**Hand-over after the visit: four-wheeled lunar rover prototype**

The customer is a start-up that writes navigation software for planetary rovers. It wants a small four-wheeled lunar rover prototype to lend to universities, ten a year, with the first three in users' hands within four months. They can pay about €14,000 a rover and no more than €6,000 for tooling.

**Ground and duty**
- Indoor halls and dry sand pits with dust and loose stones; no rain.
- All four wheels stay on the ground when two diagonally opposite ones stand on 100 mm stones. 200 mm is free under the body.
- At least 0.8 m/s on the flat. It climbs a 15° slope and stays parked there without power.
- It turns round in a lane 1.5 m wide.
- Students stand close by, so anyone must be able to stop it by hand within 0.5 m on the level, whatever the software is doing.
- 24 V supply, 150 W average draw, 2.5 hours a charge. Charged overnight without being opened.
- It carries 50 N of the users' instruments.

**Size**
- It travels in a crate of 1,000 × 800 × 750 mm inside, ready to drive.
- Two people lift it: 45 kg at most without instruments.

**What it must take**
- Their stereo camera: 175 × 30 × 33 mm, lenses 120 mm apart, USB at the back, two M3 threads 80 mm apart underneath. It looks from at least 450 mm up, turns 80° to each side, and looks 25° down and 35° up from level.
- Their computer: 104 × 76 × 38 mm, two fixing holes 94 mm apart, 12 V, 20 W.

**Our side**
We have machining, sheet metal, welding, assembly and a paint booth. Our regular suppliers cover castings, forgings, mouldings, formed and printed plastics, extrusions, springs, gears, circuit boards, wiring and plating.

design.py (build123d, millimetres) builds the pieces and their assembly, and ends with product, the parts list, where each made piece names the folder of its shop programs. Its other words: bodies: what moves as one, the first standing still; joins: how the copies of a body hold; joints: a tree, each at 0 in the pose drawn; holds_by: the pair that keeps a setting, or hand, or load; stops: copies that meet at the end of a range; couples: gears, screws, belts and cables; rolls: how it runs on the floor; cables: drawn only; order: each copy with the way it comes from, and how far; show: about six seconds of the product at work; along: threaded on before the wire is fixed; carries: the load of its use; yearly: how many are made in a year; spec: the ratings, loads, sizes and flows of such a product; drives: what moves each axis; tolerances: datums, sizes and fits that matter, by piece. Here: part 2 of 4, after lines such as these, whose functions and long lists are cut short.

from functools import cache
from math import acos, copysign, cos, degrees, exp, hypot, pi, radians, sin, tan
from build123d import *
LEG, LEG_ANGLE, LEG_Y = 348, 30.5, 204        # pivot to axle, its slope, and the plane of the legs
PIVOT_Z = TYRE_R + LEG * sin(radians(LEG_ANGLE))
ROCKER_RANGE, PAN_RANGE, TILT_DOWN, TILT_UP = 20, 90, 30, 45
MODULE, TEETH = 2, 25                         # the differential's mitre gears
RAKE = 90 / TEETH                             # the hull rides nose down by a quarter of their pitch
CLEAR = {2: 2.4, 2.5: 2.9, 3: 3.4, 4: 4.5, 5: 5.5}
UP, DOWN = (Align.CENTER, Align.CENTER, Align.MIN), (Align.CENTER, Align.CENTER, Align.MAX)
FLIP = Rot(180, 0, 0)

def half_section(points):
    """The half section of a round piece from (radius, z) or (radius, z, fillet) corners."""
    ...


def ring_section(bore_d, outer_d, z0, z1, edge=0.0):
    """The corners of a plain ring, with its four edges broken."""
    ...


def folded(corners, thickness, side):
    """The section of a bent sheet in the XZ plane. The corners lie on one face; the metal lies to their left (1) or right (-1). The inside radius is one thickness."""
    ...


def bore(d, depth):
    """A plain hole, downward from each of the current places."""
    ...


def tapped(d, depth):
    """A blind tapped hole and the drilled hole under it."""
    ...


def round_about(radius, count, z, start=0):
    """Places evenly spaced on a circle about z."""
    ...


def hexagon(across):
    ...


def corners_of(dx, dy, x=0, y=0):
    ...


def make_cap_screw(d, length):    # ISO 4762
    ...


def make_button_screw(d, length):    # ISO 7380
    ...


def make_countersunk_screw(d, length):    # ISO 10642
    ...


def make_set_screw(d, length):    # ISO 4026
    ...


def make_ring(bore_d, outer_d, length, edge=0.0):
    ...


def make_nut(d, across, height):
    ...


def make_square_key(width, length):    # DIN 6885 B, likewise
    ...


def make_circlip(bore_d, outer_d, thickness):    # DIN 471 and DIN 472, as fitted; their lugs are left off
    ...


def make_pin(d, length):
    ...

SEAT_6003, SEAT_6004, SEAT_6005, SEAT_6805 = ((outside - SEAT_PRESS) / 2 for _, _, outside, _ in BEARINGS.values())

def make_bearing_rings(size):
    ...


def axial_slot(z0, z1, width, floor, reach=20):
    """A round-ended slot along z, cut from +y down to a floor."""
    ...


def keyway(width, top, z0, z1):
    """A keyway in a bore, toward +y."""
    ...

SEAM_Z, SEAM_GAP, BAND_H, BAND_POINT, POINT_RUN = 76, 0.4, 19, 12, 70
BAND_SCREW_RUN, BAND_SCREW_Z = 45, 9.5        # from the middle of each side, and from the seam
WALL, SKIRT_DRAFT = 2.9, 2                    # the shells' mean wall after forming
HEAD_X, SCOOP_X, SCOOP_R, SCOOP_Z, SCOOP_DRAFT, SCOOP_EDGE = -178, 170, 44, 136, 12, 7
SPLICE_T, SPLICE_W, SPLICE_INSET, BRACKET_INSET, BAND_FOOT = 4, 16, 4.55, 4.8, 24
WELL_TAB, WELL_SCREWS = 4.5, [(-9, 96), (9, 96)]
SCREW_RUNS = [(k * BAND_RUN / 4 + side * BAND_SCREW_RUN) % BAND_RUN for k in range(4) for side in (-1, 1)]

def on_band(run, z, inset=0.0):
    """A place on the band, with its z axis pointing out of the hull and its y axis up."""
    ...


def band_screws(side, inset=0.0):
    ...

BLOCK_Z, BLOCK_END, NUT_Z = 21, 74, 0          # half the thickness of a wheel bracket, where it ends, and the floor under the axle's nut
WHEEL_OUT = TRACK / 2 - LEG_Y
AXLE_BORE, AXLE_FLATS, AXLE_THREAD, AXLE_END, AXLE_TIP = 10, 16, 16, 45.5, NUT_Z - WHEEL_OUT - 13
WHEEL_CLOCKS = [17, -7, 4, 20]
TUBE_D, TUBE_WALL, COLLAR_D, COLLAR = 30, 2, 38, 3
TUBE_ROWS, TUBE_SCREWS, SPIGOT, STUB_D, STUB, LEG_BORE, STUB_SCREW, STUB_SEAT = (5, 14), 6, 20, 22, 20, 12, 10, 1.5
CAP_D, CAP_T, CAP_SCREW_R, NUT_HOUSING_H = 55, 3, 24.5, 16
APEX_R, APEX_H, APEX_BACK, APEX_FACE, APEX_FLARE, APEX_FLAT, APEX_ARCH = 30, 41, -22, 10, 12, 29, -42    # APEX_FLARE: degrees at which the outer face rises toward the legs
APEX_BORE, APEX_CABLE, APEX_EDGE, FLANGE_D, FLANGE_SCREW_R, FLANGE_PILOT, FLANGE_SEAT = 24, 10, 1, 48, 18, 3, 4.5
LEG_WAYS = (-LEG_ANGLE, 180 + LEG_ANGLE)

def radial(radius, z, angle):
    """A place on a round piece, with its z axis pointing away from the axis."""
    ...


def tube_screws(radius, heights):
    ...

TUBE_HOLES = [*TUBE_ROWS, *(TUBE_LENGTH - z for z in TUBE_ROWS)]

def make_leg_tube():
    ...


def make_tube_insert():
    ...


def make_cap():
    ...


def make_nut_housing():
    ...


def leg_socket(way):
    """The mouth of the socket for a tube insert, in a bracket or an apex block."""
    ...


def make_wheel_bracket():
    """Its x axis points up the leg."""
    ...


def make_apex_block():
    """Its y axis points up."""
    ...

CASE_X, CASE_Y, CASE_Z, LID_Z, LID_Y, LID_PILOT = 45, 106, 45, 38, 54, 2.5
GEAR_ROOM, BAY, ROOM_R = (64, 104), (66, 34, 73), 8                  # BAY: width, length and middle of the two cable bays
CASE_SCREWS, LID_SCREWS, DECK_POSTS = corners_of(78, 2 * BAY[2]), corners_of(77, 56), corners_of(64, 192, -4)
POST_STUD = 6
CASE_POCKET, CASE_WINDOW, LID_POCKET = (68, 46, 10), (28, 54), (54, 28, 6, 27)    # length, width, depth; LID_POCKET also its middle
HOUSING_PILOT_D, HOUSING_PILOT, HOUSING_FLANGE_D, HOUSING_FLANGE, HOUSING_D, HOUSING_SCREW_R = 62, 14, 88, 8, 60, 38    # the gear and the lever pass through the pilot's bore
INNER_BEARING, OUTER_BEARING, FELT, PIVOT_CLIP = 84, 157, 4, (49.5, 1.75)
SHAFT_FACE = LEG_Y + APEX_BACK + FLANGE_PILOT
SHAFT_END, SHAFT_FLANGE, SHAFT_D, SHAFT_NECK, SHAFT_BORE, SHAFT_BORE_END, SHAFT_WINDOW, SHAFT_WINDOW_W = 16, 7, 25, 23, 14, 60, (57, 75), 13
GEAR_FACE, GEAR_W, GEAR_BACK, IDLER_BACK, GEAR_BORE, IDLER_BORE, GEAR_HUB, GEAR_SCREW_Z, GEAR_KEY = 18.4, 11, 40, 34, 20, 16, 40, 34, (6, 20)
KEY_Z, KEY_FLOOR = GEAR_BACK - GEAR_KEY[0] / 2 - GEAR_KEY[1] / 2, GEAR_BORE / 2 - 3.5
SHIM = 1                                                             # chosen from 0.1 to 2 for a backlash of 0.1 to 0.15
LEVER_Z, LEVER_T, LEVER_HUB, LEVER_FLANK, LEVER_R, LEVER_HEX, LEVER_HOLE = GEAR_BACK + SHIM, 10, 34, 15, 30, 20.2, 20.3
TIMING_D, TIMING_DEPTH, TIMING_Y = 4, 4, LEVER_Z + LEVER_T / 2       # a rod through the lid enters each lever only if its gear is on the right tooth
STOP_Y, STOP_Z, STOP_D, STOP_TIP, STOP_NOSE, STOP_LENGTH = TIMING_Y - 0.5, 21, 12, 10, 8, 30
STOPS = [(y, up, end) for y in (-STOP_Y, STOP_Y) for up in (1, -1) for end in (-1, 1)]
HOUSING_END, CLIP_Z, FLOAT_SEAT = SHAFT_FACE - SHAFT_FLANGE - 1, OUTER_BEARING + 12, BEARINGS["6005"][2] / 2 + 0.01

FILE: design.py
PIVOT_HOUSING = [(24, INNER_BEARING), (26.5, INNER_BEARING), (27.5, INNER_BEARING + 1), (27.5, CASE_Y - HOUSING_PILOT), (HOUSING_PILOT_D / 2 - 1, CASE_Y - HOUSING_PILOT),
                 (HOUSING_PILOT_D / 2 - 0.02, CASE_Y - HOUSING_PILOT + 1), (HOUSING_PILOT_D / 2 - 0.02, CASE_Y), (HOUSING_FLANGE_D / 2, CASE_Y),
                 (HOUSING_FLANGE_D / 2, CASE_Y + HOUSING_FLANGE - 1), (HOUSING_FLANGE_D / 2 - 1, CASE_Y + HOUSING_FLANGE), (HOUSING_D / 2, CASE_Y + HOUSING_FLANGE, 2),
                 (HOUSING_D / 2, HOUSING_END - 1), (HOUSING_D / 2 - 1, HOUSING_END), (24, HOUSING_END), (SEAT_6005, HOUSING_END - 0.5), (SEAT_6005, CLIP_Z + PIVOT_CLIP[1] + 0.1),
                 (PIVOT_CLIP[0] / 2, CLIP_Z + PIVOT_CLIP[1] + 0.1), (PIVOT_CLIP[0] / 2, CLIP_Z), (SEAT_6005, CLIP_Z), (SEAT_6005, OUTER_BEARING), (21.5, OUTER_BEARING),
                 (21.5, OUTER_BEARING - 4), (FLOAT_SEAT, OUTER_BEARING - 4), (FLOAT_SEAT, INNER_BEARING + 0.5)]
HALF_SHAFT = [(0, SHAFT_END), (GEAR_BORE / 2 - 0.6, SHAFT_END), (GEAR_BORE / 2 - 0.01, SHAFT_END + 0.6), (GEAR_BORE / 2 - 0.01, LEVER_Z + 0.5), (SHAFT_NECK / 2, LEVER_Z + 2),
              (SHAFT_NECK / 2, INNER_BEARING - 8.5), (SHAFT_D / 2 - 0.005, INNER_BEARING - 7.5), (SHAFT_D / 2 - 0.005, CLIP_Z), (15, CLIP_Z), (15, SHAFT_FACE - SHAFT_FLANGE),
              (FLANGE_D / 2 - 0.05, SHAFT_FACE - SHAFT_FLANGE), (FLANGE_D / 2 - 0.05, SHAFT_FACE - 0.5), (FLANGE_D / 2 - 0.5, SHAFT_FACE), (SHAFT_BORE / 2 + 1, SHAFT_FACE),
              (SHAFT_BORE / 2, SHAFT_FACE - 1), (SHAFT_BORE / 2, SHAFT_BORE_END), (0, SHAFT_BORE_END - SHAFT_BORE / 2 / tan(radians(70)))]
BEARING_SPACER = ring_section(SHAFT_D + 0.5, 30, 0, OUTER_BEARING - INNER_BEARING - 12)
PIN_SEAT = LID_Z - LID_PILOT
IDLER_PIN = [(0, 0.5 - CASE_Z), (4.6, 0.5 - CASE_Z), (5.02, 1.5 - CASE_Z), (5.02, -PIN_SEAT), (5.975, -PIN_SEAT), (5.975, 0.2 - GEAR_FACE), (9, 0.2 - GEAR_FACE), (9, GEAR_FACE - 0.2),
             (5.975, GEAR_FACE - 0.2), (5.975, PIN_SEAT - 0.3), (4.97, PIN_SEAT - 0.3), (4.97, CASE_Z - 1.5), (4.5, CASE_Z - 0.5), (0, CASE_Z - 0.5)]    # pressed into the lower lid; the upper one slips over it


def make_pivot_housing():
    with BuildPart() as housing:
        revolve(half_section(PIVOT_HOUSING), Axis.Z)
        with Locations(*round_about(HOUSING_SCREW_R, 6, CASE_Y + HOUSING_FLANGE, 30)):
            bore(CLEAR[5], HOUSING_FLANGE)
    return housing.part


def make_half_shaft():
    """Its window, keyseat and dowel face +y, which is up."""
    with BuildPart() as shaft:
        revolve(half_section(HALF_SHAFT), Axis.Z)
        axial_slot(*SHAFT_WINDOW, SHAFT_WINDOW_W, 0)
        axial_slot(SHAFT_END - GEAR_KEY[0], GEAR_BACK, GEAR_KEY[0], KEY_FLOOR)
        with BuildSketch(Plane.XY.offset(LEVER_Z)):    # the stop lever's seat
            Circle(LEVER_HUB / 2)
            RegularPolygon(LEVER_HEX / 2, 6, major_radius=False, mode=Mode.SUBTRACT)
        extrude(amount=LEVER_T, mode=Mode.SUBTRACT)
        with Locations(*round_about(FLANGE_SCREW_R, 6, SHAFT_FACE)):
            bore(5, SHAFT_FLANGE)
        with Locations((0, FLANGE_SCREW_R, SHAFT_FACE)):
            bore(4, SHAFT_FLANGE)
    return shaft.part


def make_shaft_grommet():
    """Lines the half shaft's window and stands over both its edges, so the leads touch only rubber."""
    with BuildPart() as grommet:
        with BuildSketch(Plane.XZ):
            with Locations((0, sum(SHAFT_WINDOW) / 2)):
                for wall, mode in ((0, Mode.ADD), (1.2, Mode.SUBTRACT)):
                    SlotOverall(SHAFT_WINDOW[1] - SHAFT_WINDOW[0] - 2 * wall, SHAFT_WINDOW_W - 2 * wall, rotation=90, mode=mode)
        extrude(amount=-SHAFT_NECK / 2 - 0.8)
        Cylinder(SHAFT_BORE / 2 - 0.3, SHAFT_FACE, align=UP, mode=Mode.SUBTRACT)
    return grommet.part


def make_bearing_spacer():
    with BuildPart() as spacer:
        revolve(half_section(BEARING_SPACER), Axis.Z)
    return spacer.part


def make_felt_ring():
    with BuildPart() as felt:
        with BuildSketch():
            Circle(23.7)    # squeezed by a tenth between the housing and the shaft
            Circle(14.3, mode=Mode.SUBTRACT)
        extrude(amount=FELT)
    return felt.part


def make_locknut():    # KM 5
    with BuildPart() as nut:
        revolve(half_section([(SHAFT_D / 2, 0), (19, 0), (19, 5), (16, 7), (SHAFT_D / 2, 7)]), Axis.Z)
        with PolarLocations(19, 4):
            Box(4, 5, 14, mode=Mode.SUBTRACT)
    return nut.part


def mitre_gear(bore_d, back):
    """A straight mitre gear about z, with the apex of its cone at the origin and a tooth toward +y."""
    pitch_r = MODULE * TEETH / 2
    cone = pitch_r * 2 ** 0.5
    toe, spur_teeth = 1 - GEAR_W / cone, TEETH * 2 ** 0.5
    heel = lambda height, scale=1.0: ((pitch_r + height * 0.5 ** 0.5) * scale, (pitch_r - height * 0.5 ** 0.5) * scale)
    involute = lambda angle: tan(angle) - angle

    def flank(height, way, scale):
        r = cone + height
        half = pi / 2 / spur_teeth + 0.03 / cone - involute(radians(20)) + involute(acos(min(cone * cos(radians(20)) / r, 1)))
        out, z = heel(r * cos(half) - cone, scale)
        return Vector(way * r * sin(half) * scale, -out, z)

    def gap(scale):
        left, right = ([flank(height * MODULE, way, scale) for height in (-1.2, 0, 1.2)] for way in (-1, 1))
        return Wire([Edge.make_three_point_arc(*left), Edge.make_line(left[2], right[2]), Edge.make_three_point_arc(*right[::-1]), Edge.make_line(right[0], left[0])])

    rim = heel(-2 * MODULE)
    with BuildPart() as gear:
        revolve(half_section([(bore_d / 2, GEAR_FACE), (heel(-MODULE * 1.3, toe)[0] - 0.2, GEAR_FACE), heel(MODULE, toe), heel(MODULE), rim, (GEAR_HUB / 2, rim[1]), (GEAR_HUB / 2, back),
                              (bore_d / 2 + 0.5, back), (bore_d / 2, back - 0.5)]), Axis.Z)
        with PolarLocations(0, TEETH):
            add(Solid.make_loft([gap(toe - 0.08), gap(1.05)], ruled=True), mode=Mode.SUBTRACT)
    return gear.part


def make_side_gear():
    with BuildPart() as gear:
        add(mitre_gear(GEAR_BORE, GEAR_BACK))
        keyway(GEAR_KEY[0], GEAR_BORE / 2 + 2.8, GEAR_FACE, GEAR_BACK)
        with Locations(radial(GEAR_HUB / 2, GEAR_SCREW_Z, 90)):
            bore(5, 9)
    return gear.part


def make_idler_gear():
    return mitre_gear(IDLER_BORE, IDLER_BACK)


def make_idler_bush():
    with BuildPart() as bush:
        revolve(half_section([(6, GEAR_FACE), (IDLER_BORE / 2, GEAR_FACE), (IDLER_BORE / 2, IDLER_BACK), (11, IDLER_BACK), (11, PIN_SEAT - 0.05), (6, PIN_SEAT - 0.05)]), Axis.Z)
    return bush.part


def make_idler_pin():
    with BuildPart() as pin:
        revolve(half_section(IDLER_PIN), Axis.Z)
    return pin.part


def lever_outline():
    """Two arms that stand upright in the hull; their flanks lie square to the stop screws at the end of the swing."""
    taper = radians(ROCKER_RANGE)
    root, tip = (LEVER_FLANK * cos(taper), LEVER_FLANK * sin(taper)), (LEVER_FLANK - LEVER_R * sin(taper)) / cos(taper)
    with BuildSketch() as outline:
        Circle(LEVER_HUB / 2)
        Polygon(root, (tip, LEVER_R), (-tip, LEVER_R), (-root[0], root[1]), align=None)
        mirror(about=Plane.XZ)
    return outline.sketch


def lever_socket(across):
    """The lever's hexagon is turned by the hull's rake, so the right lever is the left one turned over."""
    return Rot(0, 0, -RAKE) * hexagon(across)


def timing_holes():
    return [radial(LEVER_R, LEVER_T / 2, angle) for angle in (90, 270)]


def make_stop_lever():
    with BuildPart() as lever:
        extrude(lever_outline() - lever_socket(LEVER_HOLE), LEVER_T, dir=(0, 0, 1))
        with Locations(*timing_holes()):
            bore(TIMING_D, TIMING_DEPTH)
    return lever.part


def make_stop_screw():
    """A stop screw whose hardened face lies at the origin and takes the load. A urethane pad is sunk in it and stands 1 proud; it is drawn pressed flush"""
    with BuildPart() as stop:
        revolve(half_section([(0, 0), (STOP_TIP / 2, 0), (STOP_TIP / 2, STOP_NOSE), (STOP_D / 2, STOP_NOSE + 1), (STOP_D / 2, STOP_LENGTH), (0, STOP_LENGTH)]), Axis.Z)
        extrude(Pos(0, 0, STOP_LENGTH) * hexagon(STOP_D / 2), -6, mode=Mode.SUBTRACT)
    return stop.part


def stop_place(y, up, end, x=LEVER_FLANK):
    """On the axis of an upper or lower stop screw toward the tail (1) or the nose (-1): at its face, or x from the middle."""
    return Pos(end * x, y, up * STOP_Z) * Rot(0, end * 90, 0)


def case_side(end):
    """The middle of the case's face toward the tail (1) or the nose (-1), with its x axis across the hull."""
    return Rot(0, end * 90, 0) * Rot(0, 0, 90) * Pos(0, 0, CASE_X)


def case_pocket():
    with BuildSketch() as pocket:
        RectangleRounded(*CASE_POCKET[:2], ROOM_R)
    return pocket.sketch


def case_windows():
    with BuildSketch() as windows:
        with GridLocations(2 * BAY[2], 0, 2, 1):
            RectangleRounded(*CASE_WINDOW, ROOM_R)
    return windows.sketch


def case_rooms():
    with BuildSketch() as rooms:
        RectangleRounded(*GEAR_ROOM, ROOM_R)
        with GridLocations(0, 2 * BAY[2], 1, 2):
            RectangleRounded(*BAY[:2], ROOM_R)
    return rooms.sketch


def make_differential_case():
    """The cross beam of the hull, in the hull's own axes."""
    with BuildPart() as case:
        Box(2 * CASE_X, 2 * CASE_Y, 2 * CASE_Z)
        extrude(case_rooms(), CASE_Z, both=True, mode=Mode.SUBTRACT)
        for face in (Pos(), FLIP):
            with Locations(face * Pos(0, 0, LID_Z)):
                Box(2 * CASE_X, 2 * LID_Y + 0.6, CASE_Z - LID_Z, align=UP, mode=Mode.SUBTRACT)
            with Locations(*[face * Pos(x, y, LID_Z) for x, y in LID_SCREWS]):
                tapped(4, 10.5)
            with Locations(*[face * Pos(x, y, CASE_Z) for x, y in CASE_SCREWS]):
                tapped(5, 13)
        with Locations(*[(x, y, CASE_Z) for x, y in DECK_POSTS]):    # room for the posts' studs
            bore(5, POST_STUD / 2)
        for end in (Rot(90, 0, 0), Rot(-90, 0, 0)):
            with Locations(end * Pos(0, 0, CASE_Y)):
                bore(HOUSING_PILOT_D, CASE_Y - GEAR_ROOM[1] / 2 + 2)
                Cone(HOUSING_PILOT_D / 2, HOUSING_PILOT_D / 2 + 0.5, 0.5, align=DOWN, mode=Mode.SUBTRACT)
            with Locations(*[end * at for at in round_about(HOUSING_SCREW_R, 6, CASE_Y, 30)]):
                tapped(5, 10)
        with Locations(*[stop_place(*stop, CASE_X) for stop in STOPS]):
            bore(STOP_D, CASE_X - GEAR_ROOM[0] / 2 + ROOM_R)
        for side in (case_side(1), case_side(-1)):
            extrude(side * case_pocket(), -CASE_POCKET[2], mode=Mode.SUBTRACT)
            extrude(side * case_windows(), -CASE_X, mode=Mode.SUBTRACT)
    return case.part


def lid_pilot():
    with BuildSketch() as pilot:
        RectangleRounded(GEAR_ROOM[0] - 0.1, GEAR_ROOM[1] - 0.1, ROOM_R + 0.5)
    return pilot.sketch


def lid_pockets():
    with BuildSketch() as pockets:
        with GridLocations(0, 2 * LID_POCKET[3], 1, 2):
            RectangleRounded(*LID_POCKET[:2], ROOM_R + 0.5)
    return pockets.sketch


def make_case_lid():
    with BuildPart() as lid:
        with Locations((0, 0, LID_Z)):
            Box(2 * CASE_X, 2 * LID_Y, CASE_Z - LID_Z - 0.3, align=UP)
        extrude(Pos(0, 0, LID_Z) * lid_pilot(), -LID_PILOT)
        extrude(Pos(0, 0, PIN_SEAT) * lid_pockets(), LID_POCKET[2], mode=Mode.SUBTRACT)
        Hole(5)
        with GridLocations(0, 2 * TIMING_Y, 1, 2):
            Hole(TIMING_D / 2)
        with Locations(*[(x, y, CASE_Z - 0.3) for x, y in LID_SCREWS]):
            CounterSinkHole(CLEAR[4] / 2, 4.5, 10, 90)
    return lid.part


# ---------------------------------------------------------------- head (origin on the pan axis, heights as in the hull)
FRAME_T = 4
FRAME_TOP = CASE_Z + FRAME_T
HEAD_FOOT, HEAD_FOOT_TOP = (78, 96), FRAME_TOP + FRAME_T
SERVO_W, SERVO_L, SERVO_T, SERVO_NOSE, HORN_D, HORN_T, HORN_SCREW_R = 28.5, 46.5, 34, 11.25, 20.5, 2, 8    # a bus servo of the XC430 size
SERVO_BACK_SCREWS, SERVO_SIDE_SCREWS = corners_of(40, 22, 12), corners_of(24, 12, 16)    # along its length, and across
HORN_FLOOR, HORN_TOP = 3.4, HEAD_FOOT_TOP + SERVO_T + HORN_T    # under the head of a horn's screw, which then ends 0.4 short of the servo's case
NECK_D, NECK_BORE, NECK_TOP, NECK_SCREW_R, NECK_WINDOW, PAN_BEARINGS = 70, 58, 176, 32, (32, 72), (133, 155)
# Two bearings carry the head, between the spindle's shoulder and a circlip. The servo turns it through an Oldham coupling, and bears nothing else
COUPLING_D, COUPLING_T, COUPLING_Z, TONGUE_W, TONGUE_H, TONGUE_PLAY = 24, 9, HORN_TOP + 6, 6, 3.5, 0.08
SPINDLE_FOOT, SPINDLE_BORE, SPINDLE_FLOOR, SPINDLE_CUP = COUPLING_Z + COUPLING_T + 0.5, 16, 3, (58, 44)
SPINDLE_WINDOW, SPINDLE_POST = (SPINDLE_FOOT + SPINDLE_FLOOR, PAN_BEARINGS[0] - 5), 7.5    # open all round but for one post, which never comes to the leads
SPINDLE_SHOULDER, CUP_FLOOR, PAN_CLIP, PAN_CLIP_Z = PAN_BEARINGS[1] + 7, PAN_BEARINGS[1] + 11, (23.9, 1.2), PAN_BEARINGS[0] - 1.5
PAN_STOP, PAN_PIN, PAN_PIN_R, PAN_GROOVE = 95, (4, 12), 25.5, (6, 5)    # degrees; the pin; its groove's width and depth
HEAD_PLUG_D, HEAD_PLUG_H = 19, 9
TURRET_Z, TURRET_BASE_T, TURRET_WALL, TILT_Z, TURRET_SLOT_Z, CABLE_SLOT = 177, 3, 2.2, 216, 221, 14
TURRET = [(0, 36, 50), (14, 36, 50), (28, 35.5, 50), (39, 33, 49.5), (49, 28.5, 47), (57, 22.5, 43), (63, 15, 38), (66.5, 8, 32), (67.5, 3, 25)]    # height, half length, half width
TURRET_SCREWS = [(-25.5, 0), (25.5, 0)]    # a key reaches both through the middle slot, and the head then lifts off whole
ARM_Y, ARM_T, ARM_R, ARM_X, ARM_HOLE = 27, 2, 12, -9, (-16, 34.5)
SERVO_BRACKET_T, SERVO_BRACKET_W, TURRET_BOSS = 2, 28, 9
LENS_Z, BARREL_Y, BARREL_R, BRIDGE_H, HOOD_WALL, HOOD_BACK, HOOD_ROUND = 73, 78, 31, 40, 2.5, 37, 14    # above the tilt axis
HOOD_BROW, HOOD_CHIN, FACE_X, FACE_T, HOOD_CABLE_X, HOOD_HOLE = -72, -33, -30, 2, 14, 14
HOOD_EAR = [(-46, 52), (-74, 76), (-74, 84), (-44, 112)]    # seen from above, each barrel runs out into a pointed sun shade
CAMERA, CAMERA_X, BASELINE, CAMERA_PLUG = (175, 30, 33), -43, 120, 10
HOOD_FLOOR = LENS_Z - BRIDGE_H / 2
HOOD_SCREWS, CAMERA_SCREWS = corners_of(12, 32, ARM_X), [(-24, -40), (-24, 40)]

NECK = [(NECK_BORE / 2, HEAD_FOOT_TOP), (NECK_D / 2, HEAD_FOOT_TOP), (NECK_D / 2, NECK_TOP - 1), (NECK_D / 2 - 1, NECK_TOP), (SPINDLE_CUP[0] / 2 + 1, NECK_TOP),
        (SPINDLE_CUP[0] / 2 + 1, SPINDLE_SHOULDER), (19, SPINDLE_SHOULDER), (SEAT_6805, SPINDLE_SHOULDER - 0.5), (SEAT_6805, PAN_BEARINGS[1]), (17, PAN_BEARINGS[1]), (17, PAN_BEARINGS[0] + 7),
        (SEAT_6805, PAN_BEARINGS[0] + 7), (SEAT_6805, PAN_BEARINGS[0] + 0.5), (19, PAN_BEARINGS[0]), (NECK_BORE / 2, PAN_BEARINGS[0])]
SPINDLE_TIP = SPINDLE_FOOT - TONGUE_H
PAN_SPINDLE = [(0, SPINDLE_TIP), (11.8, SPINDLE_TIP), (12.3, SPINDLE_TIP + 0.5), (12.3, PAN_CLIP_Z - 3), (12.49, PAN_CLIP_Z - 2), (12.49, PAN_CLIP_Z), (PAN_CLIP[0] / 2, PAN_CLIP_Z),
               (PAN_CLIP[0] / 2, PAN_CLIP_Z + PAN_CLIP[1] + 0.1), (12.49, PAN_CLIP_Z + PAN_CLIP[1] + 0.1), (12.49, SPINDLE_SHOULDER), (14, SPINDLE_SHOULDER), (14, SPINDLE_SHOULDER + 1),
               (SPINDLE_CUP[0] / 2, SPINDLE_SHOULDER + 1), (SPINDLE_CUP[0] / 2, TURRET_Z), (SPINDLE_CUP[1] / 2 + 0.5, TURRET_Z), (SPINDLE_CUP[1] / 2, TURRET_Z - 0.5),
               (SPINDLE_CUP[1] / 2, CUP_FLOOR), (SPINDLE_BORE / 2 + 0.5, CUP_FLOOR), (SPINDLE_BORE / 2, CUP_FLOOR - 0.5), (SPINDLE_BORE / 2, SPINDLE_WINDOW[0]), (0, SPINDLE_WINDOW[0])]
HORN_ADAPTER = ring_section(4, COUPLING_D, 0, COUPLING_Z + TONGUE_H - HORN_TOP)
SPACER_T = ARM_Y - SERVO_T / 2 - HORN_T
HORN_SPACER = ring_section(6, HORN_D + 1.5, 0, SPACER_T)


def make_servo(idler):
    """The case about its shaft (z), from its middle; its length runs toward +x."""
    with BuildPart() as servo:
        with Locations((SERVO_L / 2 - SERVO_NOSE, 0, 0)):
            Box(SERVO_L, SERVO_W, SERVO_T)
        chamfer(servo.edges().filter_by(Axis.Z), 1.5)
        with Locations((0, 0, SERVO_T / 2)):
            bore(8.1, SERVO_T if idler else 10)
        if idler:
            with Locations(*[Rot(way * 90, 0, 0) * Pos(x, y, SERVO_W / 2) for way in (-1, 1) for x, y in SERVO_SIDE_SCREWS]):
                bore(2.5, 4)
        else:
            with Locations(*[FLIP * Pos(x, y, SERVO_T / 2) for x, y in SERVO_BACK_SCREWS]):
                bore(2.5, 5)
    return servo.part


def make_servo_horn(idler):
    with BuildPart() as horn:
        for end in (Pos(), FLIP)[:1 + idler]:
            with Locations(end * Pos(0, 0, SERVO_T / 2 + HORN_T)):
                Cylinder(HORN_D / 2, HORN_T - 0.1, align=DOWN)
                Cylinder(4, SERVO_T / 2 + HORN_T if idler else 11.9, align=DOWN)
            with Locations(*[end * at for at in round_about(HORN_SCREW_R, 4, SERVO_T / 2 + HORN_T, 45)]):
                bore(2, HORN_T)
    return horn.part


def pan_groove():
    """The stop pin meets its ends a little beyond the pan range."""
    half = PAN_STOP - degrees((PAN_GROOVE[0] - PAN_PIN[0]) / 2 / PAN_PIN_R)
    with BuildSketch() as groove:
        SlotArc(Edge.make_circle(PAN_PIN_R, start_angle=-90 - half, end_angle=half - 90), PAN_GROOVE[0])
    return groove.sketch


def neck_window():
    with BuildSketch(Plane.YZ) as window:
        with Locations((0, HEAD_FOOT_TOP + NECK_WINDOW[1] / 2 - 5)):
            RectangleRounded(NECK_WINDOW[0], NECK_WINDOW[1] + 10, 8)
    return window.sketch


def make_neck():
    """The head's post: it stands on the head's foot over the pan servo, and rises through the upper shell."""
    with BuildPart() as neck:
        revolve(half_section(NECK), Axis.Z)
        extrude(neck_window(), NECK_D, both=True, mode=Mode.SUBTRACT)    # for the servo, the cables and a sight of the coupling
        extrude(Pos(0, 0, SPINDLE_SHOULDER) * pan_groove(), PAN_GROOVE[1], dir=(0, 0, -1), mode=Mode.SUBTRACT)
        with Locations(*[at * FLIP for at in round_about(NECK_SCREW_R, 4, HEAD_FOOT_TOP, 45)]):
            tapped(3, 8)
    return neck.part


def beside_tongue():
    """What is cut away on both sides of a coupling's tongue, which lies along x."""
    with BuildSketch() as sides:
        Rectangle(1.5 * COUPLING_D, 1.25 * COUPLING_D)
        Rectangle(1.5 * COUPLING_D, TONGUE_W - TONGUE_PLAY, mode=Mode.SUBTRACT)
    return sides.sketch


def make_horn_adapter():
    with BuildPart() as adapter:
        revolve(half_section(HORN_ADAPTER), Axis.Z)
        extrude(Pos(0, 0, HORN_FLOOR) * beside_tongue(), COUPLING_T, dir=(0, 0, 1), mode=Mode.SUBTRACT)
        with Locations(*round_about(HORN_SCREW_R, 4, HORN_FLOOR, 45)):
            bore(2.2, HORN_FLOOR)
    return adapter.part


def make_coupling_disc():
    with BuildPart() as disc:
        Cylinder(COUPLING_D / 2, COUPLING_T, align=UP)
        Box(COUPLING_D, TONGUE_W, TONGUE_H, align=UP, mode=Mode.SUBTRACT)
        with Locations((0, 0, COUPLING_T)):
            Box(TONGUE_W, COUPLING_D, TONGUE_H, align=DOWN, mode=Mode.SUBTRACT)
    return disc.part


def make_pan_spindle():
    """Its window faces +y, which is toward the tail"""
    with BuildPart() as spindle:
        revolve(half_section(PAN_SPINDLE), Axis.Z)
        extrude(Pos(0, 0, SPINDLE_TIP) * beside_tongue(), TONGUE_H, dir=(0, 0, 1), mode=Mode.SUBTRACT)
        with Locations((0, -SPINDLE_POST, SPINDLE_WINDOW[0])):
            Box(30, 30, SPINDLE_WINDOW[1] - SPINDLE_WINDOW[0], align=(Align.CENTER, Align.MIN, Align.MIN), mode=Mode.SUBTRACT)
        with Locations((PAN_PIN_R, 0, TURRET_Z)):
            bore(PAN_PIN[0], TURRET_Z - SPINDLE_SHOULDER)
        with Locations(*[(y, x, TURRET_Z) for x, y in TURRET_SCREWS]):
            tapped(4, 8.5)
    return spindle.part


def turret_outline(half_length, half_width):
    with BuildSketch() as outline:
        RectangleRounded(2 * half_length, 2 * half_width, 0.8 * half_length)
    return outline.sketch


def make_turret_base():
    with BuildPart() as base:
        with BuildSketch():
            add(turret_outline(TURRET[0][1] - TURRET_WALL - 0.5, TURRET[0][2] - TURRET_WALL - 0.5))
            SlotOverall(SPINDLE_CUP[1] + 16, 30, rotation=90, mode=Mode.SUBTRACT)
            with Locations(*TURRET_SCREWS):
                Circle(CLEAR[4] / 2, mode=Mode.SUBTRACT)
        extrude(amount=TURRET_BASE_T)
    return base.part


def servo_bracket_section():
    foot = TURRET_Z + TURRET_BASE_T
    return [(SERVO_W / 2, TILT_Z + 1), (SERVO_W / 2, foot), (31, foot)]


def servo_bracket_holes():
    return [Pos(SERVO_W / 2 + SERVO_BRACKET_T, y, TILT_Z - down) * Rot(0, 90, 0) for down, y in SERVO_SIDE_SCREWS]


def make_servo_bracket():
    with BuildPart() as bracket:
        extrude(folded(servo_bracket_section(), SERVO_BRACKET_T, 1), SERVO_BRACKET_W / 2, both=True)
        with Locations(*servo_bracket_holes()):
            bore(CLEAR[2.5], SERVO_BRACKET_T)
        with Locations((*TURRET_SCREWS[1], TURRET_Z + TURRET_BASE_T + SERVO_BRACKET_T)):
            bore(CLEAR[4], SERVO_BRACKET_T)
    return bracket.part


def make_horn_spacer():
    with BuildPart() as spacer:
        revolve(half_section(HORN_SPACER), Axis.Z)
        with Locations(*round_about(HORN_SCREW_R, 4, SPACER_T, 45)):
            bore(4.2, SPACER_T - HORN_FLOOR)
            bore(2.2, SPACER_T)
        with Locations(*round_about(HORN_SCREW_R, 4, SPACER_T)):
            bore(2, SPACER_T)
    return spacer.part


def make_turret():
    wall, screw_z = TURRET_WALL, TILT_Z - SERVO_SIDE_SCREWS[0][0]
    seat = SERVO_W / 2 + SERVO_BRACKET_T
    outside = loft([Pos(0, 0, TURRET_Z + z) * turret_outline(a, b) for z, a, b in TURRET])
    room = loft([Pos(0, 0, TURRET_Z + z - 1 - wall * (z / 67.5) ** 3 * 0.7) * turret_outline(max(a - wall, 2), b - wall) for z, a, b in TURRET])
    with BuildPart() as turret:
        with Locations((seat, 0, screw_z)):    # boss for the two screws at the back
            Box(25, 22, 10, align=(Align.MIN, Align.CENTER, Align.CENTER))
        add(outside, mode=Mode.INTERSECT)
        add(outside - room)
        with Locations(*[Pos(45, y, screw_z) * Rot(0, 90, 0) for down, y in SERVO_SIDE_SCREWS[:2]]):
            bore(5.2, 45 - seat - TURRET_BOSS)
            bore(CLEAR[2.5], 45 - seat)
        with Locations((*TURRET_SCREWS[1], screw_z + 6)):    # way for the key
            bore(4.2, 12)
        for y, width in ((-ARM_Y - ARM_T / 2, ARM_T + 2), (0, CABLE_SLOT), (ARM_Y + ARM_T / 2, ARM_T + 2)):
            with Locations((0, y, TURRET_SLOT_Z)):
                Box(80, width, 30, align=UP, mode=Mode.SUBTRACT)
        for way in (-1, 1):    # a key reaches the arms' screws through these
            side = Pos(0, 0, TILT_Z) * Rot(way * 90, 0, 0)
            with Locations(side * Pos(0, 0, 52), *[side * at for at in round_about(HORN_SCREW_R, 8, 52)]):
                bore(4.2, 10)
    return turret.part


def tilt_bracket_section():
    return [(-ARM_Y - ARM_T, -ARM_R), (-ARM_Y - ARM_T, HOOD_FLOOR), (ARM_Y + ARM_T, HOOD_FLOOR), (ARM_Y + ARM_T, -ARM_R)]


def make_tilt_bracket():
    """Its origin lies on the tilt axis, which is its x axis; its y axis points to the tail."""
    with BuildPart() as bracket:
        extrude(folded(tilt_bracket_section(), ARM_T, -1), 30, both=True)
        with BuildSketch(Plane.YZ) as side:
            Polygon((-ARM_R, -ARM_R), (ARM_R, -ARM_R), (ARM_R, 6), (ARM_X + ARM_R, 20), (ARM_X + ARM_R, 60), (ARM_X - ARM_R, 60), (ARM_X - ARM_R, 20), (-ARM_R, 6), align=None)
            fillet(side.vertices().filter_by_position(Axis.Y, -20, 30), ARM_R - 1)
            Circle(3, mode=Mode.SUBTRACT)
            with PolarLocations(HORN_SCREW_R, 4):
                Circle(1.1, mode=Mode.SUBTRACT)
            with Locations(ARM_HOLE):
                SlotOverall(7, 3, rotation=90, mode=Mode.SUBTRACT)
        extrude(amount=40, both=True, mode=Mode.INTERSECT)
        with Locations(*[(y, x, HOOD_FLOOR) for x, y in HOOD_SCREWS]):
            bore(CLEAR[3], ARM_T)
    return bracket.part


def hood_outline(wall=0.0):
    """Two barrels and the bridge between them, about the middle of the lenses."""
    with BuildSketch() as outline:
        with GridLocations(2 * BARREL_Y, 0, 2, 1):
            Circle(BARREL_R - wall)
        Rectangle(2 * BARREL_Y, BRIDGE_H - 2 * wall)
        fillet(outline.vertices().filter_by_position(Axis.X, 10 - BARREL_Y, BARREL_Y - 10), 6 + wall)
    return outline.sketch


def hood_body(wall):
    with BuildPart() as body:
        extrude(Plane.YZ.offset(HOOD_BACK - wall) * Pos(0, LENS_Z) * hood_outline(wall), HOOD_BACK - HOOD_BROW + 5, dir=(-1, 0, 0))
        fillet(body.faces().sort_by(Axis.X)[-1].edges(), HOOD_ROUND - wall)
    return body.part


def make_camera_hood():
    """Its origin lies on the tilt axis."""
    with BuildPart() as hood:
        add(hood_body(0))
        add(hood_body(HOOD_WALL), mode=Mode.SUBTRACT)
        with BuildSketch(Plane.XZ):
            Polygon((HOOD_CHIN, LENS_Z - BARREL_R - 0.5), (HOOD_BROW, LENS_Z + BARREL_R + 0.5), (-90, LENS_Z + BARREL_R + 0.5), (-90, LENS_Z - BARREL_R - 0.5), align=None)
        extrude(amount=120, both=True, mode=Mode.SUBTRACT)
        with BuildSketch():
            Polygon(*HOOD_EAR, (-90, 112), (-90, -112), *[(x, -y) for x, y in HOOD_EAR[::-1]], align=None)
        extrude(amount=120, both=True, mode=Mode.SUBTRACT)
        with Locations((FACE_X, 0, HOOD_FLOOR + 1)):    # the camera's pad
            Box(34, 92, LENS_Z - CAMERA[1] / 2 - HOOD_FLOOR - 1, align=(Align.MIN, Align.CENTER, Align.MIN))
        with Locations(*[Pos(x, y, HOOD_FLOOR) * FLIP for x, y in HOOD_SCREWS]):
            bore(4, 6)
        with Locations(*[Pos(x, y, HOOD_FLOOR) * FLIP for x, y in CAMERA_SCREWS]):
            bore(CLEAR[3], 6)
        with Locations(Pos(HOOD_CABLE_X, 0, HOOD_FLOOR) * FLIP):
            bore(HOOD_HOLE, 4)
    return hood.part


def make_hood_grommet():
    """Slit, so that it goes round the camera's lead after its plug has passed."""
    r = HOOD_HOLE / 2
    with BuildPart() as grommet:
        revolve(half_section([(2.2, -1), (r + 1.5, -1), (r + 1.5, 0), (r, 0), (r, HOOD_WALL), (r + 0.5, HOOD_WALL), (r, HOOD_WALL + 1), (2.2, HOOD_WALL + 1)]), Axis.Z)
    return grommet.part


def make_camera_face():
    with BuildPart() as face:
        with BuildSketch():
            add(hood_outline(HOOD_WALL + 0.15))
            SlotOverall(CAMERA[0] + 0.4, CAMERA[1] + 0.4, mode=Mode.SUBTRACT)
        extrude(amount=FACE_T)
    return face.part


def make_stereo_camera():
    with BuildPart() as camera:
        with BuildSketch(Plane.YZ.offset(CAMERA_X)):
            with Locations((0, LENS_Z)):
                SlotOverall(*CAMERA[:2])
        extrude(amount=CAMERA[2])
        fillet(camera.faces().sort_by(Axis.X)[0].edges(), 3)
        with Locations(*[Pos(CAMERA_X, way * BASELINE / 2, LENS_Z) * Rot(0, -90, 0) for way in (-1, 1)]):
            Cone(6, 10, 2, align=DOWN, mode=Mode.SUBTRACT)
            bore(9, 3.5)
        with Locations(*[Pos(x, y, LENS_Z - CAMERA[1] / 2) * FLIP for x, y in CAMERA_SCREWS]):
            bore(3, 6)
        with Locations((CAMERA_X + CAMERA[2], 0, LENS_Z)):    # its USB plug
            Box(CAMERA_PLUG, 12, 6.5, align=(Align.MIN, Align.CENTER, Align.CENTER))
    return camera.part


# ---------------------------------------------------------------- frame and electrics (in the hull's axes
FRAME_X, FRAME_WING, FRAME_WAIST = 242, (42, 208, 152), CASE_Y - 0.5    # FRAME_WING: where the wings begin and end, and how far out they reach
WAIST_R, BATTERY_WINDOW_R = 8, 10    # the inside corners on both sides of the two necks that carry the battery and the tail
BATTERY, BATTERY_X, BATTERY_Z, PAD_T, TRAY_T, TRAY_W, STRAP_W, TRAY_SCREW_Y = (90, 165, 76), 97, -8, 5, 2, 80, 50, 98    # 7 by 4 cells of size 21700, their holders, board and wrap
PAD_FITTED, TRAY_PLAY, STRIP_T = 3.7, 0.5, 2    # the strap squeezes each pad by a quarter; two rubber strips hold the battery fore and aft
TRAY_SCREWS = corners_of(32, 2 * TRAY_SCREW_Y, BATTERY_X)
DECK_Z, DECK_T, DECK, DECK_X = FRAME_TOP + 40, 4, (116, 208), -14
BOARD, BOARD_AT, BOARD_T, BOARD_LIFT = (100, 80), (DECK_X, -44), 1.6, 8
BOARD_HOLES = corners_of(BOARD[0] - 8, BOARD[1] - 8)
BOARD_PLUGS = {"supply": (41, -20), "stop": (41, -2), "coil": (42, 13), "brakes": (41, 25), "CAN": (-42, -19), "servos": (-42, -1), "inertial": (-42, 18), "computer": (-10, 33)}
GASKET_T, GASKET_FITTED, GASKET_W = 5, 3.5, 5    # the upper shell squeezes it on to the switch panel
PANEL_X, PANEL_Z, PANEL_T, PANEL_W, PANEL_Y, PANEL_SHELF = 202, SCOOP_Z - WALL - GASKET_FITTED, 4, 48, 56, (136, 92)    # PANEL_SHELF: where it ends toward the nose, and its width
PANEL_SCREWS = corners_of(28, 2 * PANEL_Y + 30, PANEL_X)
PANEL_HOLES = {"stop": (203, 0, 22.3), "switch": (156, -26, 19.3), "charge": (156, 26, 12.2)}
STOP_BUTTON, MAIN_SWITCH, CHARGING_SOCKET = (22, 30, 43, 32), (19, 22, 18, 32), (12, 14, 11, 18)    # thread, knob, height and depth
LEAD_WINDOW, LEAD_CLIP_AT, CLIP_BORE, CLIP_T, CLIP_TAB = (50, 32), (-52, 28), 12, 2, 12
FRAME_WINDOWS = [(0, BAY[2] - 1, *LEAD_WINDOW), (0, 1 - BAY[2], *LEAD_WINDOW), (-137, 0, 138, 68), (-135, 100, 120, 76), (-135, -100, 120, 76), (196, 0, 40, 84)]
# Bought units: length, width, height, and the spacing of the screws in their feet
DRIVER, COMPUTER, CONVERTER, CONTACTOR = (150, 97, 31, 140, 76), (104, 76, 38, 94, 0), (64, 40, 22, 54, 0), (62, 36, 44, 52, 0)
UNIT_FOOT, CHARGE_FUSE, FUSE, BUS_BAR, IMU, SHUNT = 4, (50, 18, 20, 40, 0), (66, 24, 24, 56, 0), (60, 26, 22, 50, 0), (46, 26, 14, 36, 0), (64, 70, 22, 54, 56)
UNITS = {"Motor driver": (DRIVER, [(-135, -100), (-135, 100)]), "Converter": (CONVERTER, [(100, 128), (168, 128)]), "Contactor": (CONTACTOR, [(98, -128)]), "Fuse holder": (FUSE, [(176, -136)]),
         "Bus bar": (BUS_BAR, [(176, -104)]), "Inertial sensor": (IMU, [(-4, 0)]), "Charge fuse holder": (CHARGE_FUSE, [(180, 92)]), "Shunt regulator": (SHUNT, [(196, 0)])}
PLUG_T, PLUG_H = 7, 14


def on_top(size, x, fins=6):
    return Pos(x, 0, size[2] - fins)


def on_wall(reach, angle, along, z):
    return Rot(0, 0, angle) * Pos(reach, along, z) * Rot(0, 90, 0)


# Each unit's keyed sockets: the place, whose z axis is the way out, and the width
SOCKETS = {"Motor driver": {name: (on_top(DRIVER, 57 - 12 * k), width) for k, (name, width) in enumerate(
               [("supply", 20), ("brakes", 14), ("CAN", 14), ("front signals", 18), ("rear signals", 18), ("front motor", 22), ("rear motor", 22)])},
           "Converter": {"in": (on_top(CONVERTER, 12), 20), "out": (on_top(CONVERTER, -12), 14)},
           "Computer": {"supply": (on_wall(COMPUTER[0] / 2 - 10, 0, 22, 17), 14), "camera": (on_wall(COMPUTER[0] / 2 - 10, 180, -22, 17), 14), "board": (on_wall(COMPUTER[1] / 2, -90, 26, 24), 14)},
           "Contactor": {"coil": (on_wall(CONTACTOR[0] / 2 - 10, 180, -11, 22), 10)},
           "Inertial sensor": {"board": (on_top(IMU, 0, 0), 14)},
           "Shunt regulator": {"supply": (on_wall(SHUNT[0] / 2 - 10, 180, 10, 10), 20)}}
DRIVER_PLUS, DRIVER_MINUS = -5, 5    # the poles of a driver's supply socket, from its middle; both drivers face the same way
COMPUTER_AT = (DECK_X, 44)


def unit_screws(size, at):
    return sorted(set(corners_of(size[3], size[4], *at)))


UNIT_SCREWS = [spot for size, places in UNITS.values() for at in places for spot in unit_screws(size, at)]
BRACKET_RUNS, SPLICE_RUNS = SCREW_RUNS[0:2] + SCREW_RUNS[4:6], SCREW_RUNS[2:4] + SCREW_RUNS[6:8]
BRACKET_FEET = [tuple(on_band(run, 0, BRACKET_INSET + BAND_FOOT).position)[:2] for run in BRACKET_RUNS]
RACK_Z, RACK_T, RACK, RACK_X, POST_W, POST_FOOT = 198, 4, (120, 416), 4, 20, 14    # the instrument plate over the upper shell, and its posts on the flanks
RACK_FEET = [tuple(on_band(run, 0, POST_FOOT).position)[:2] for run in SPLICE_RUNS]
BAND_SCREWS = band_screws(-1) + [on_band(run, SEAM_Z + BAND_SCREW_Z) for run in BRACKET_RUNS]
POST_SCREWS = [on_band(run, SEAM_Z + BAND_SCREW_Z, -RACK_T) for run in SPLICE_RUNS]    # they also hold the upper shell's flanks
NECK_SCREWS = [(HEAD_X + at.position.X, at.position.Y) for at in round_about(NECK_SCREW_R, 4, 0, 45)]
PAN_SCREWS = [(HEAD_X + x, y) for x, y in SERVO_BACK_SCREWS]
HEAD_SCREWS, CLIP_SCREWS = corners_of(60, 82, HEAD_X), [(LEAD_CLIP_AT[0], way * (LEAD_CLIP_AT[1] - CLIP_TAB)) for way in (-1, 1)]

FRAME_TAPS = {4: [*HEAD_SCREWS, *CLIP_SCREWS, *TRAY_SCREWS, *DECK_POSTS, *PANEL_SCREWS, *UNIT_SCREWS, *BRACKET_FEET], 3: [(x, way * y) for x, y in WELL_SCREWS for way in (-1, 1)]}
DECK_TAPS = {4: unit_screws(COMPUTER, COMPUTER_AT), 3: [(BOARD_AT[0] + x, BOARD_AT[1] + y) for x, y in BOARD_HOLES]}


def holes(d, spots):
    with Locations(*spots):
        Circle(d / 2, mode=Mode.SUBTRACT)


def make_frame_plate():
    start, end, reach = FRAME_WING
    quarter = [(FRAME_X, 72), (end + 6, 92), (end + 6, reach), (start - 4, reach), (start - 4, FRAME_WAIST)]
    half = [*quarter, *((-x, y) for x, y in quarter[::-1])]
    with BuildPart() as plate:
        with BuildSketch() as outline:
            Polygon(*half, *((-x, -y) for x, y in half), align=None)
            fillet(outline.vertices().filter_by(lambda corner: abs(corner.X) > start), 10)
            fillet(outline.vertices().filter_by(lambda corner: abs(corner.X) < start and abs(corner.Y) < CASE_Y), WAIST_R)
            with Locations((BATTERY_X, 0)):
                RectangleRounded(BATTERY[0] + 2 * STRIP_T, BATTERY[1] + 2 * TRAY_T + 8, BATTERY_WINDOW_R, mode=Mode.SUBTRACT)
            for x, y, length, width in FRAME_WINDOWS:
                with Locations((x, y)):
                    RectangleRounded(length, width, 10, mode=Mode.SUBTRACT)
            for d, spots in [*FRAME_TAPS.items(), (CLEAR[5], CASE_SCREWS)]:
                holes(d, spots)
        extrude(amount=FRAME_T)
    return plate.part


def make_head_foot():
    """Carries the neck and the pan servo, and is screwed down from above."""
    with BuildPart() as foot:
        with BuildSketch():
            with Locations((HEAD_X + 1, 0)):
                RectangleRounded(*HEAD_FOOT, 6)
            for d, spots in ((4, HEAD_SCREWS), (3, NECK_SCREWS), (2.5, PAN_SCREWS)):
                holes(CLEAR[d], spots)
        extrude(amount=FRAME_T)
    return foot.part


def make_edge_strip():
    """Lines a window of the frame, where the wheels' leads swing with the rocker."""
    with BuildPart() as strip:
        for z, height, grow, mode in ((0, FRAME_T, 0, Mode.ADD), (FRAME_T, 1, 1.5, Mode.ADD), (0, FRAME_T + 1, -1, Mode.SUBTRACT)):
            with BuildSketch(Plane.XY.offset(z)):
                RectangleRounded(LEAD_WINDOW[0] + 2 * grow, LEAD_WINDOW[1] + 2 * grow, 10 + grow)
            extrude(amount=height, mode=mode)
    return strip.part


def make_battery_strip():
    """Lies on an edge of the battery's window, which runs along y at its origin."""
    with BuildPart() as strip:
        with BuildSketch(Plane.XZ):
            Polygon((0, 0), (STRIP_T, 0), (STRIP_T, FRAME_T), (0.5, FRAME_T + 1.5), (-3, FRAME_T + 1.5), (-3, FRAME_T), (0, FRAME_T), align=None)
        extrude(amount=BATTERY[1] / 2 - 5, both=True)
    return strip.part


def make_lead_clip():
    """A P-clip round four leads that run along x; its screw stands at the origin."""
    with BuildPart() as clip:
        with BuildSketch(Plane.YZ):
            with Locations((CLIP_TAB, CLIP_BORE / 2 + 1)):
                Circle(CLIP_BORE / 2 + 1)
            with Locations((-4.5, 0)):
                Rectangle(CLIP_TAB + 1, CLIP_T, align=Align.MIN)
            with Locations((CLIP_TAB, CLIP_BORE / 2 + 1)):
                Circle(CLIP_BORE / 2, mode=Mode.SUBTRACT)
        extrude(amount=4.5, both=True)
        with Locations((0, 0, CLIP_T)):
            bore(CLEAR[4], CLIP_T)
    return clip.part


def hat_section(half, crown, brim):
    return [(-TRAY_SCREW_Y - 7, brim), (-half, brim), (-half, crown), (half, crown), (half, brim), (TRAY_SCREW_Y + 7, brim)]


def tray_section():
    return hat_section(BATTERY[1] / 2 + TRAY_PLAY, BATTERY_Z - PAD_FITTED, FRAME_TOP + TRAY_T)


def strap_section():
    return hat_section(BATTERY[1] / 2 + 2 * TRAY_T, BATTERY_Z + BATTERY[2] + PAD_FITTED, FRAME_TOP + TRAY_T)


def hat(section, width, side):
    """Across the hull along its x axis."""
    with BuildPart() as part:
        extrude(folded(section, TRAY_T, side), width / 2, both=True)
        with Locations(*[(y, x - BATTERY_X, FRAME_TOP + 2 * TRAY_T) for x, y in TRAY_SCREWS]):
            bore(5, 2 * TRAY_T)
    return part.part


def make_battery_tray():
    return hat(tray_section(), TRAY_W, -1)


def make_battery_strap():
    return hat(strap_section(), STRAP_W, 1)


def make_battery_pad():
    with BuildPart() as pad:
        with BuildSketch():
            RectangleRounded(STRAP_W - 4, BATTERY[1] - 16, 5)
        extrude(amount=PAD_T)
    return pad.part


def make_battery():
    with BuildPart() as battery:
        Box(*BATTERY, align=UP)
        fillet(battery.edges().filter_by(Axis.Z), 5)
        with Locations((BATTERY[0] / 2 - 9, -40, BATTERY[2])):    # its socket
            Box(12, 40, 8, align=UP)
    return battery.part


def make_electronics_deck():
    with BuildPart() as deck:
        with BuildSketch():
            with Locations((DECK_X, 0)):
                RectangleRounded(*DECK, 8)
            with Locations(BOARD_AT, COMPUTER_AT):
                RectangleRounded(74, 56, 10, mode=Mode.SUBTRACT)
            for d, spots in [*DECK_TAPS.items(), (CLEAR[4], DECK_POSTS)]:
                holes(d, spots)
        extrude(amount=DECK_T)
    return deck.part


def make_controller_board():
    with BuildPart() as board:
        with BuildSketch():
            RectangleRounded(*BOARD, 3)
            holes(3.2, BOARD_HOLES)
        extrude(amount=BOARD_T)
    return board.part


def panel_section():
    return [(-PANEL_Y - 22, FRAME_TOP), (-PANEL_Y + PANEL_T, FRAME_TOP), (-PANEL_Y + PANEL_T, PANEL_Z - PANEL_T), (PANEL_Y - PANEL_T, PANEL_Z - PANEL_T), (PANEL_Y - PANEL_T, FRAME_TOP),
            (PANEL_Y + 22, FRAME_TOP)]


def make_switch_panel():
    """Across the hull along its x axis."""
    with BuildPart() as panel:
        extrude(folded(panel_section(), PANEL_T, 1), PANEL_W / 2, both=True)
        with BuildSketch(Plane.XY.offset(PANEL_Z)):
            with Locations((0, (PANEL_X - PANEL_SHELF[0]) / 2)):
                RectangleRounded(PANEL_SHELF[1], PANEL_X - PANEL_SHELF[0], 10)
        extrude(amount=-PANEL_T)
        for x, y, d in PANEL_HOLES.values():
            with Locations((y, PANEL_X - x, PANEL_Z)):
                bore(d, PANEL_T)
        with Locations(*[(y, x - PANEL_X, FRAME_TOP + PANEL_T) for x, y in PANEL_SCREWS]):
            bore(5, PANEL_T)
    return panel.part


def panel_window(grow=0.0):
    """The opening in the upper shell, which passes over the button, the switch and the socket."""
    stop, switch, charge = (Vector(*hole[:2]) for hole in PANEL_HOLES.values())
    with BuildSketch() as window:
        Polygon(stop + Vector(3, -5), stop + Vector(3, 5), charge, switch, align=None)
        offset(amount=14 + grow)
    return window.sketch


def make_panel_gasket():
    with BuildPart() as gasket:
        extrude(panel_window(GASKET_W + 0.5) - panel_window(0.5), GASKET_T, dir=(0, 0, 1))
    return gasket.part


def rack_post_section():
    top = RACK_Z - RACK_T - SEAM_Z
    return [(0, -BAND_SCREW_Z - 5.5), (0, top), (-POST_FOOT - 10, top)]


def make_rack_post():
    """Its x axis points out of the hull. Its forked end straddles the head of the lower band screw, which keeps it upright"""
    with BuildPart() as post:
        extrude(folded(rack_post_section(), RACK_T, -1), POST_W / 2, both=True)
        with Locations(Pos(RACK_T, 0, BAND_SCREW_Z) * Rot(0, 90, 0)):
            bore(CLEAR[4], RACK_T)
        with Locations((RACK_T / 2, 0, 4 - BAND_SCREW_Z)):
            Box(2 * RACK_T, 8, 20, align=DOWN, mode=Mode.SUBTRACT)
        with Locations((-POST_FOOT, 0, RACK_Z - SEAM_Z)):
            bore(4, RACK_T)
    return post.part


def make_instrument_plate():
    """Its M4 threads are for the users' instruments."""
    with BuildPart() as plate:
        with BuildSketch():
            with Locations((RACK_X, 0)):
                RectangleRounded(*RACK, 10)
            holes(CLEAR[4], RACK_FEET)
            holes(4, [(RACK_X + 9 + 30 * i, 60 * j) for i in (-1, 0, 1) for j in range(-3, 4)])
        extrude(amount=RACK_T)
    return plate.part


def make_panel_device(d, knob_d, knob_h, depth):
    """A button, switch or socket in a round hole: the panel's face at z = 0."""
    with BuildPart() as device:
        revolve(half_section([(0, -depth), (d / 2 - 1, -depth), (d / 2 - 1, -12), (d / 2, -12), (d / 2, 0), (d / 2 + 2, 0), (d / 2 + 2, 3), (min(d, knob_d) / 2 - 2, 3),
                              (min(d, knob_d) / 2 - 2, 0.55 * knob_h), (knob_d / 2, 0.55 * knob_h), (knob_d / 2, knob_h, 0.25 * knob_h), (0, knob_h)]), Axis.Z)
    return device.part


def make_panel_nut(d):
    return make_nut(d, d + 4, 3)


def make_unit(size, fins=0, studs=0, sockets=None):
    """A bought box on a foot plate, with cooling fins or terminal studs on top. Each socket is drawn with the plug that is sold with it"""
    length, width, height = size[:3]
    with BuildPart() as unit:
        with BuildSketch():
            RectangleRounded(length, width, 3)
            holes(CLEAR[4], unit_screws(size, (0, 0)))
        extrude(amount=UNIT_FOOT)
        Box(length - 20, width, height - 6 * bool(fins or studs), align=UP)
        if fins:
            with Locations((0, 0, height - 6)), GridLocations(0, (width - 2) / (fins - 1), 1, fins):
                Box(length - 20, 2, 6, align=UP)
        if studs:
            with Locations((0, 0, height - 6)), GridLocations((length - 20) / studs, 0, studs, 1):
                Cylinder(4, 6, align=UP)
        for place, across in (sockets or {}).values():
            with Locations(place):
                Box(PLUG_T + 5, across + 8, PLUG_H, align=UP, mode=Mode.SUBTRACT)
        for place, across in (sockets or {}).values():
            with Locations(place):
                Box(PLUG_T + 2, across, PLUG_H / 2, align=UP)
                Box(PLUG_T, across - 2, PLUG_H, align=UP)
            with Locations(place * Pos(PLUG_T / 2, across / 5, 0)):    # the key
                Box(3, 2, PLUG_H - 3, align=UP)
    return unit.part


# ---------------------------------------------------------------- where everything stands
HULL = Pos(0, 0, PIVOT_Z) * Rot(0, -RAKE, 0)
SIDES = [Pos(0, 0, PIVOT_Z) * Rot(0, 0, turn) * Rot(90, 0, 0) for turn in (0, 180)]    # left, right: z outward, y up
APEXES = [side * Pos(0, 0, LEG_Y) for side in SIDES]
LEGS = [APEXES[side] * Rot(0, 0, LEG_WAYS[way]) for side, way in ((0, 1), (0, 0), (1, 0), (1, 1))]    # front left, rear left, front right, rear right
BRACKETS = [leg * Pos(LEG, 0, 0) * Rot(0, 0, 180) for leg in LEGS]
AXLES = [bracket * Pos(0, 0, WHEEL_OUT) * Rot(0, 0, -90) for bracket in BRACKETS]
WHEELS = [leg * Pos(LEG, 0, WHEEL_OUT) * Rot(0, 0, clock - LEG_WAYS[way]) for leg, clock, way in zip(LEGS, WHEEL_CLOCKS, (1, 0, 0, 1))]
INSERTS = [at for leg, bracket in zip(LEGS, BRACKETS) for at in (leg * leg_socket(0), bracket * leg_socket(0) * Rot(0, 0, 180))]
TUBES = [leg * leg_socket(0) * Pos(0, 0, COLLAR) for leg in LEGS]
WHEEL_CAPS = [bracket * Rot(0, 0, 45) * FLIP * Pos(0, 0, BLOCK_Z) for bracket in BRACKETS]
WHEEL_SOCKETS = [axle * Pos(0, 0, AXLE_TIP) * FLIP for axle in AXLES]
LEVERS = [SIDES[0] * Rot(0, 0, RAKE) * Pos(0, 0, LEVER_Z), SIDES[1] * Rot(0, 0, -RAKE) * Pos(0, 0, LEVER_Z + LEVER_T) * Rot(0, 180, 0)]
LIDS = [HULL, HULL * Rot(0, 180, 0)]    # upper, lower
HEAD = HULL * Pos(HEAD_X, 0, 0)
TILT = HEAD * Pos(0, 0, TILT_Z)
PAN_SERVO, TILT_SERVO = HEAD * Pos(0, 0, HEAD_FOOT_TOP + SERVO_T / 2), TILT * Rot(90, 0, 0) * Rot(0, 0, -90)
HORNS = [TILT * Rot(way * 90, 0, 0) * Pos(0, 0, SERVO_T / 2 + HORN_T) for way in (1, -1)]
ACROSS = Rot(0, 0, 90)
PANEL = {name: HULL * Pos(x, y, PANEL_Z) for name, (x, y, _) in PANEL_HOLES.items()}
DECK_TOP = DECK_Z + DECK_T
BOARD_TOP = DECK_TOP + BOARD_LIFT + BOARD_T
WHEEL_NAMES = ["front left wheel", "rear left wheel", "front right wheel", "rear right wheel"]
ROCKERS = ["left rocker", "right rocker"]


def in_hull(spots, z, turn=Pos()):
    return [HULL * Pos(x, y, z) * turn for x, y in spots]


def each(frames, places):
    return [frame * place for frame in frames for place in places]


def spot(frame, *point):
    return [round(v, 3) for v in (frame * Pos(*(point or (0, 0, 0)))).position]


def way(frame, *direction):
    return [round(v, 5) for v in (frame * Pos(*(direction or (0, 0, 1)))).position - frame.position]


if __name__ == "__main__":
    inner_6003, outer_6003 = make_bearing_rings("6003")
    inner_6004, outer_6004 = make_bearing_rings("6004")
    inner_6005, outer_6005 = make_bearing_rings("6005")
    inner_6805, outer_6805 = make_bearing_rings("6805")

    def copies(piece, places):
        return [place * piece for place in places]

    assembly = Compound(children=[
        HULL * make_differential_case(),  # Differential case-1
        *copies(make_case_lid(), LIDS),  # Case lid
        *copies(make_countersunk_screw(4, 16), each(LIDS, [Pos(x, y, CASE_Z - 0.32) for x, y in LID_SCREWS])),  # Lid screw
        HULL * make_idler_pin(),  # Idler pin-1
        *copies(make_idler_bush(), LIDS),  # Idler bush
        *copies(make_idler_gear(), [LIDS[0] * ACROSS, LIDS[1] * Rot(0, 0, -90)]),  # Idler gear
        *copies(make_stop_screw(), [HULL * stop_place(*stop) for stop in STOPS]),  # Stop screw
        *copies(make_side_gear(), SIDES),  # Side gear
        *copies(make_set_screw(5, 8), each(SIDES, [radial(KEY_FLOOR + GEAR_KEY[0] + 8, GEAR_SCREW_Z, 90)])),  # Gear set screw
        *copies(make_ring(GEAR_BORE + 0.1, 28, SHIM), each(SIDES, [Pos(0, 0, GEAR_BACK)])),  # Gear shim
        *copies(make_stop_lever(), LEVERS),  # Stop lever
        *copies(make_square_key(*GEAR_KEY), each(SIDES, [Pos(0, KEY_FLOOR, KEY_Z)])),  # Gear key
        *copies(make_half_shaft(), SIDES),  # Half shaft
        *copies(make_shaft_grommet(), SIDES),  # Shaft grommet
        *copies(make_pivot_housing(), [HULL * Rot(end * 90, 0, 0) for end in (1, -1)]),  # Pivot housing
        *copies(make_cap_screw(5, 16), each([HULL * Rot(end * 90, 0, 0) for end in (1, -1)], round_about(HOUSING_SCREW_R, 6, CASE_Y + HOUSING_FLANGE, 30))),  # Housing screw
        *copies(inner_6005, each(SIDES, [Pos(0, 0, INNER_BEARING), Pos(0, 0, OUTER_BEARING)])),  # Pivot bearing inner ring
        *copies(outer_6005, each(SIDES, [Pos(0, 0, INNER_BEARING), Pos(0, 0, OUTER_BEARING)])),  # Pivot bearing outer ring
        *copies(make_bearing_spacer(), each(SIDES, [Pos(0, 0, INNER_BEARING + 12)])),  # Bearing spacer
        *copies(make_circlip(41, *PIVOT_CLIP), each([HULL * Rot(end * 90, 0, 0) for end in (1, -1)], [Pos(0, 0, CLIP_Z)])),  # Pivot circlip
        *copies(make_felt_ring(), each(SIDES, [Pos(0, 0, HOUSING_END - FELT - 0.5)])),  # Felt ring
        *copies(make_locknut(), each(SIDES, [Pos(0, 0, INNER_BEARING - 7)])),  # Locknut
        *copies(make_pin(4, 12), each(SIDES, [Pos(0, FLANGE_SCREW_R, SHAFT_FACE - SHAFT_FLANGE)])),  # Flange dowel
        *copies(make_apex_block(), APEXES),  # Apex block
        *copies(make_cap_screw(5, 30), each(APEXES, round_about(FLANGE_SCREW_R, 6, FLANGE_SEAT))),  # Apex screw
        *copies(make_tube_insert(), INSERTS),  # Tube insert
        *copies(make_set_screw(5, 10), each(INSERTS, [radial(STUB_D / 2 - STUB_SEAT + 10, -STUB_SCREW, 0)])),  # Insert set screw
        *copies(make_leg_tube(), TUBES),  # Leg tube
        *copies(make_button_screw(3, 8), each(TUBES, tube_screws(TUBE_D / 2, TUBE_HOLES))),  # Tube screw
        *copies(make_wheel_bracket(), BRACKETS),  # Wheel bracket
        *copies(make_nut_housing(), WHEEL_CAPS),  # Nut housing
        *copies(make_cap(), each(WHEEL_CAPS, [Pos(0, 0, NUT_HOUSING_H)]) + each(APEXES, [Pos(0, 0, APEX_FACE)])),  # Cap
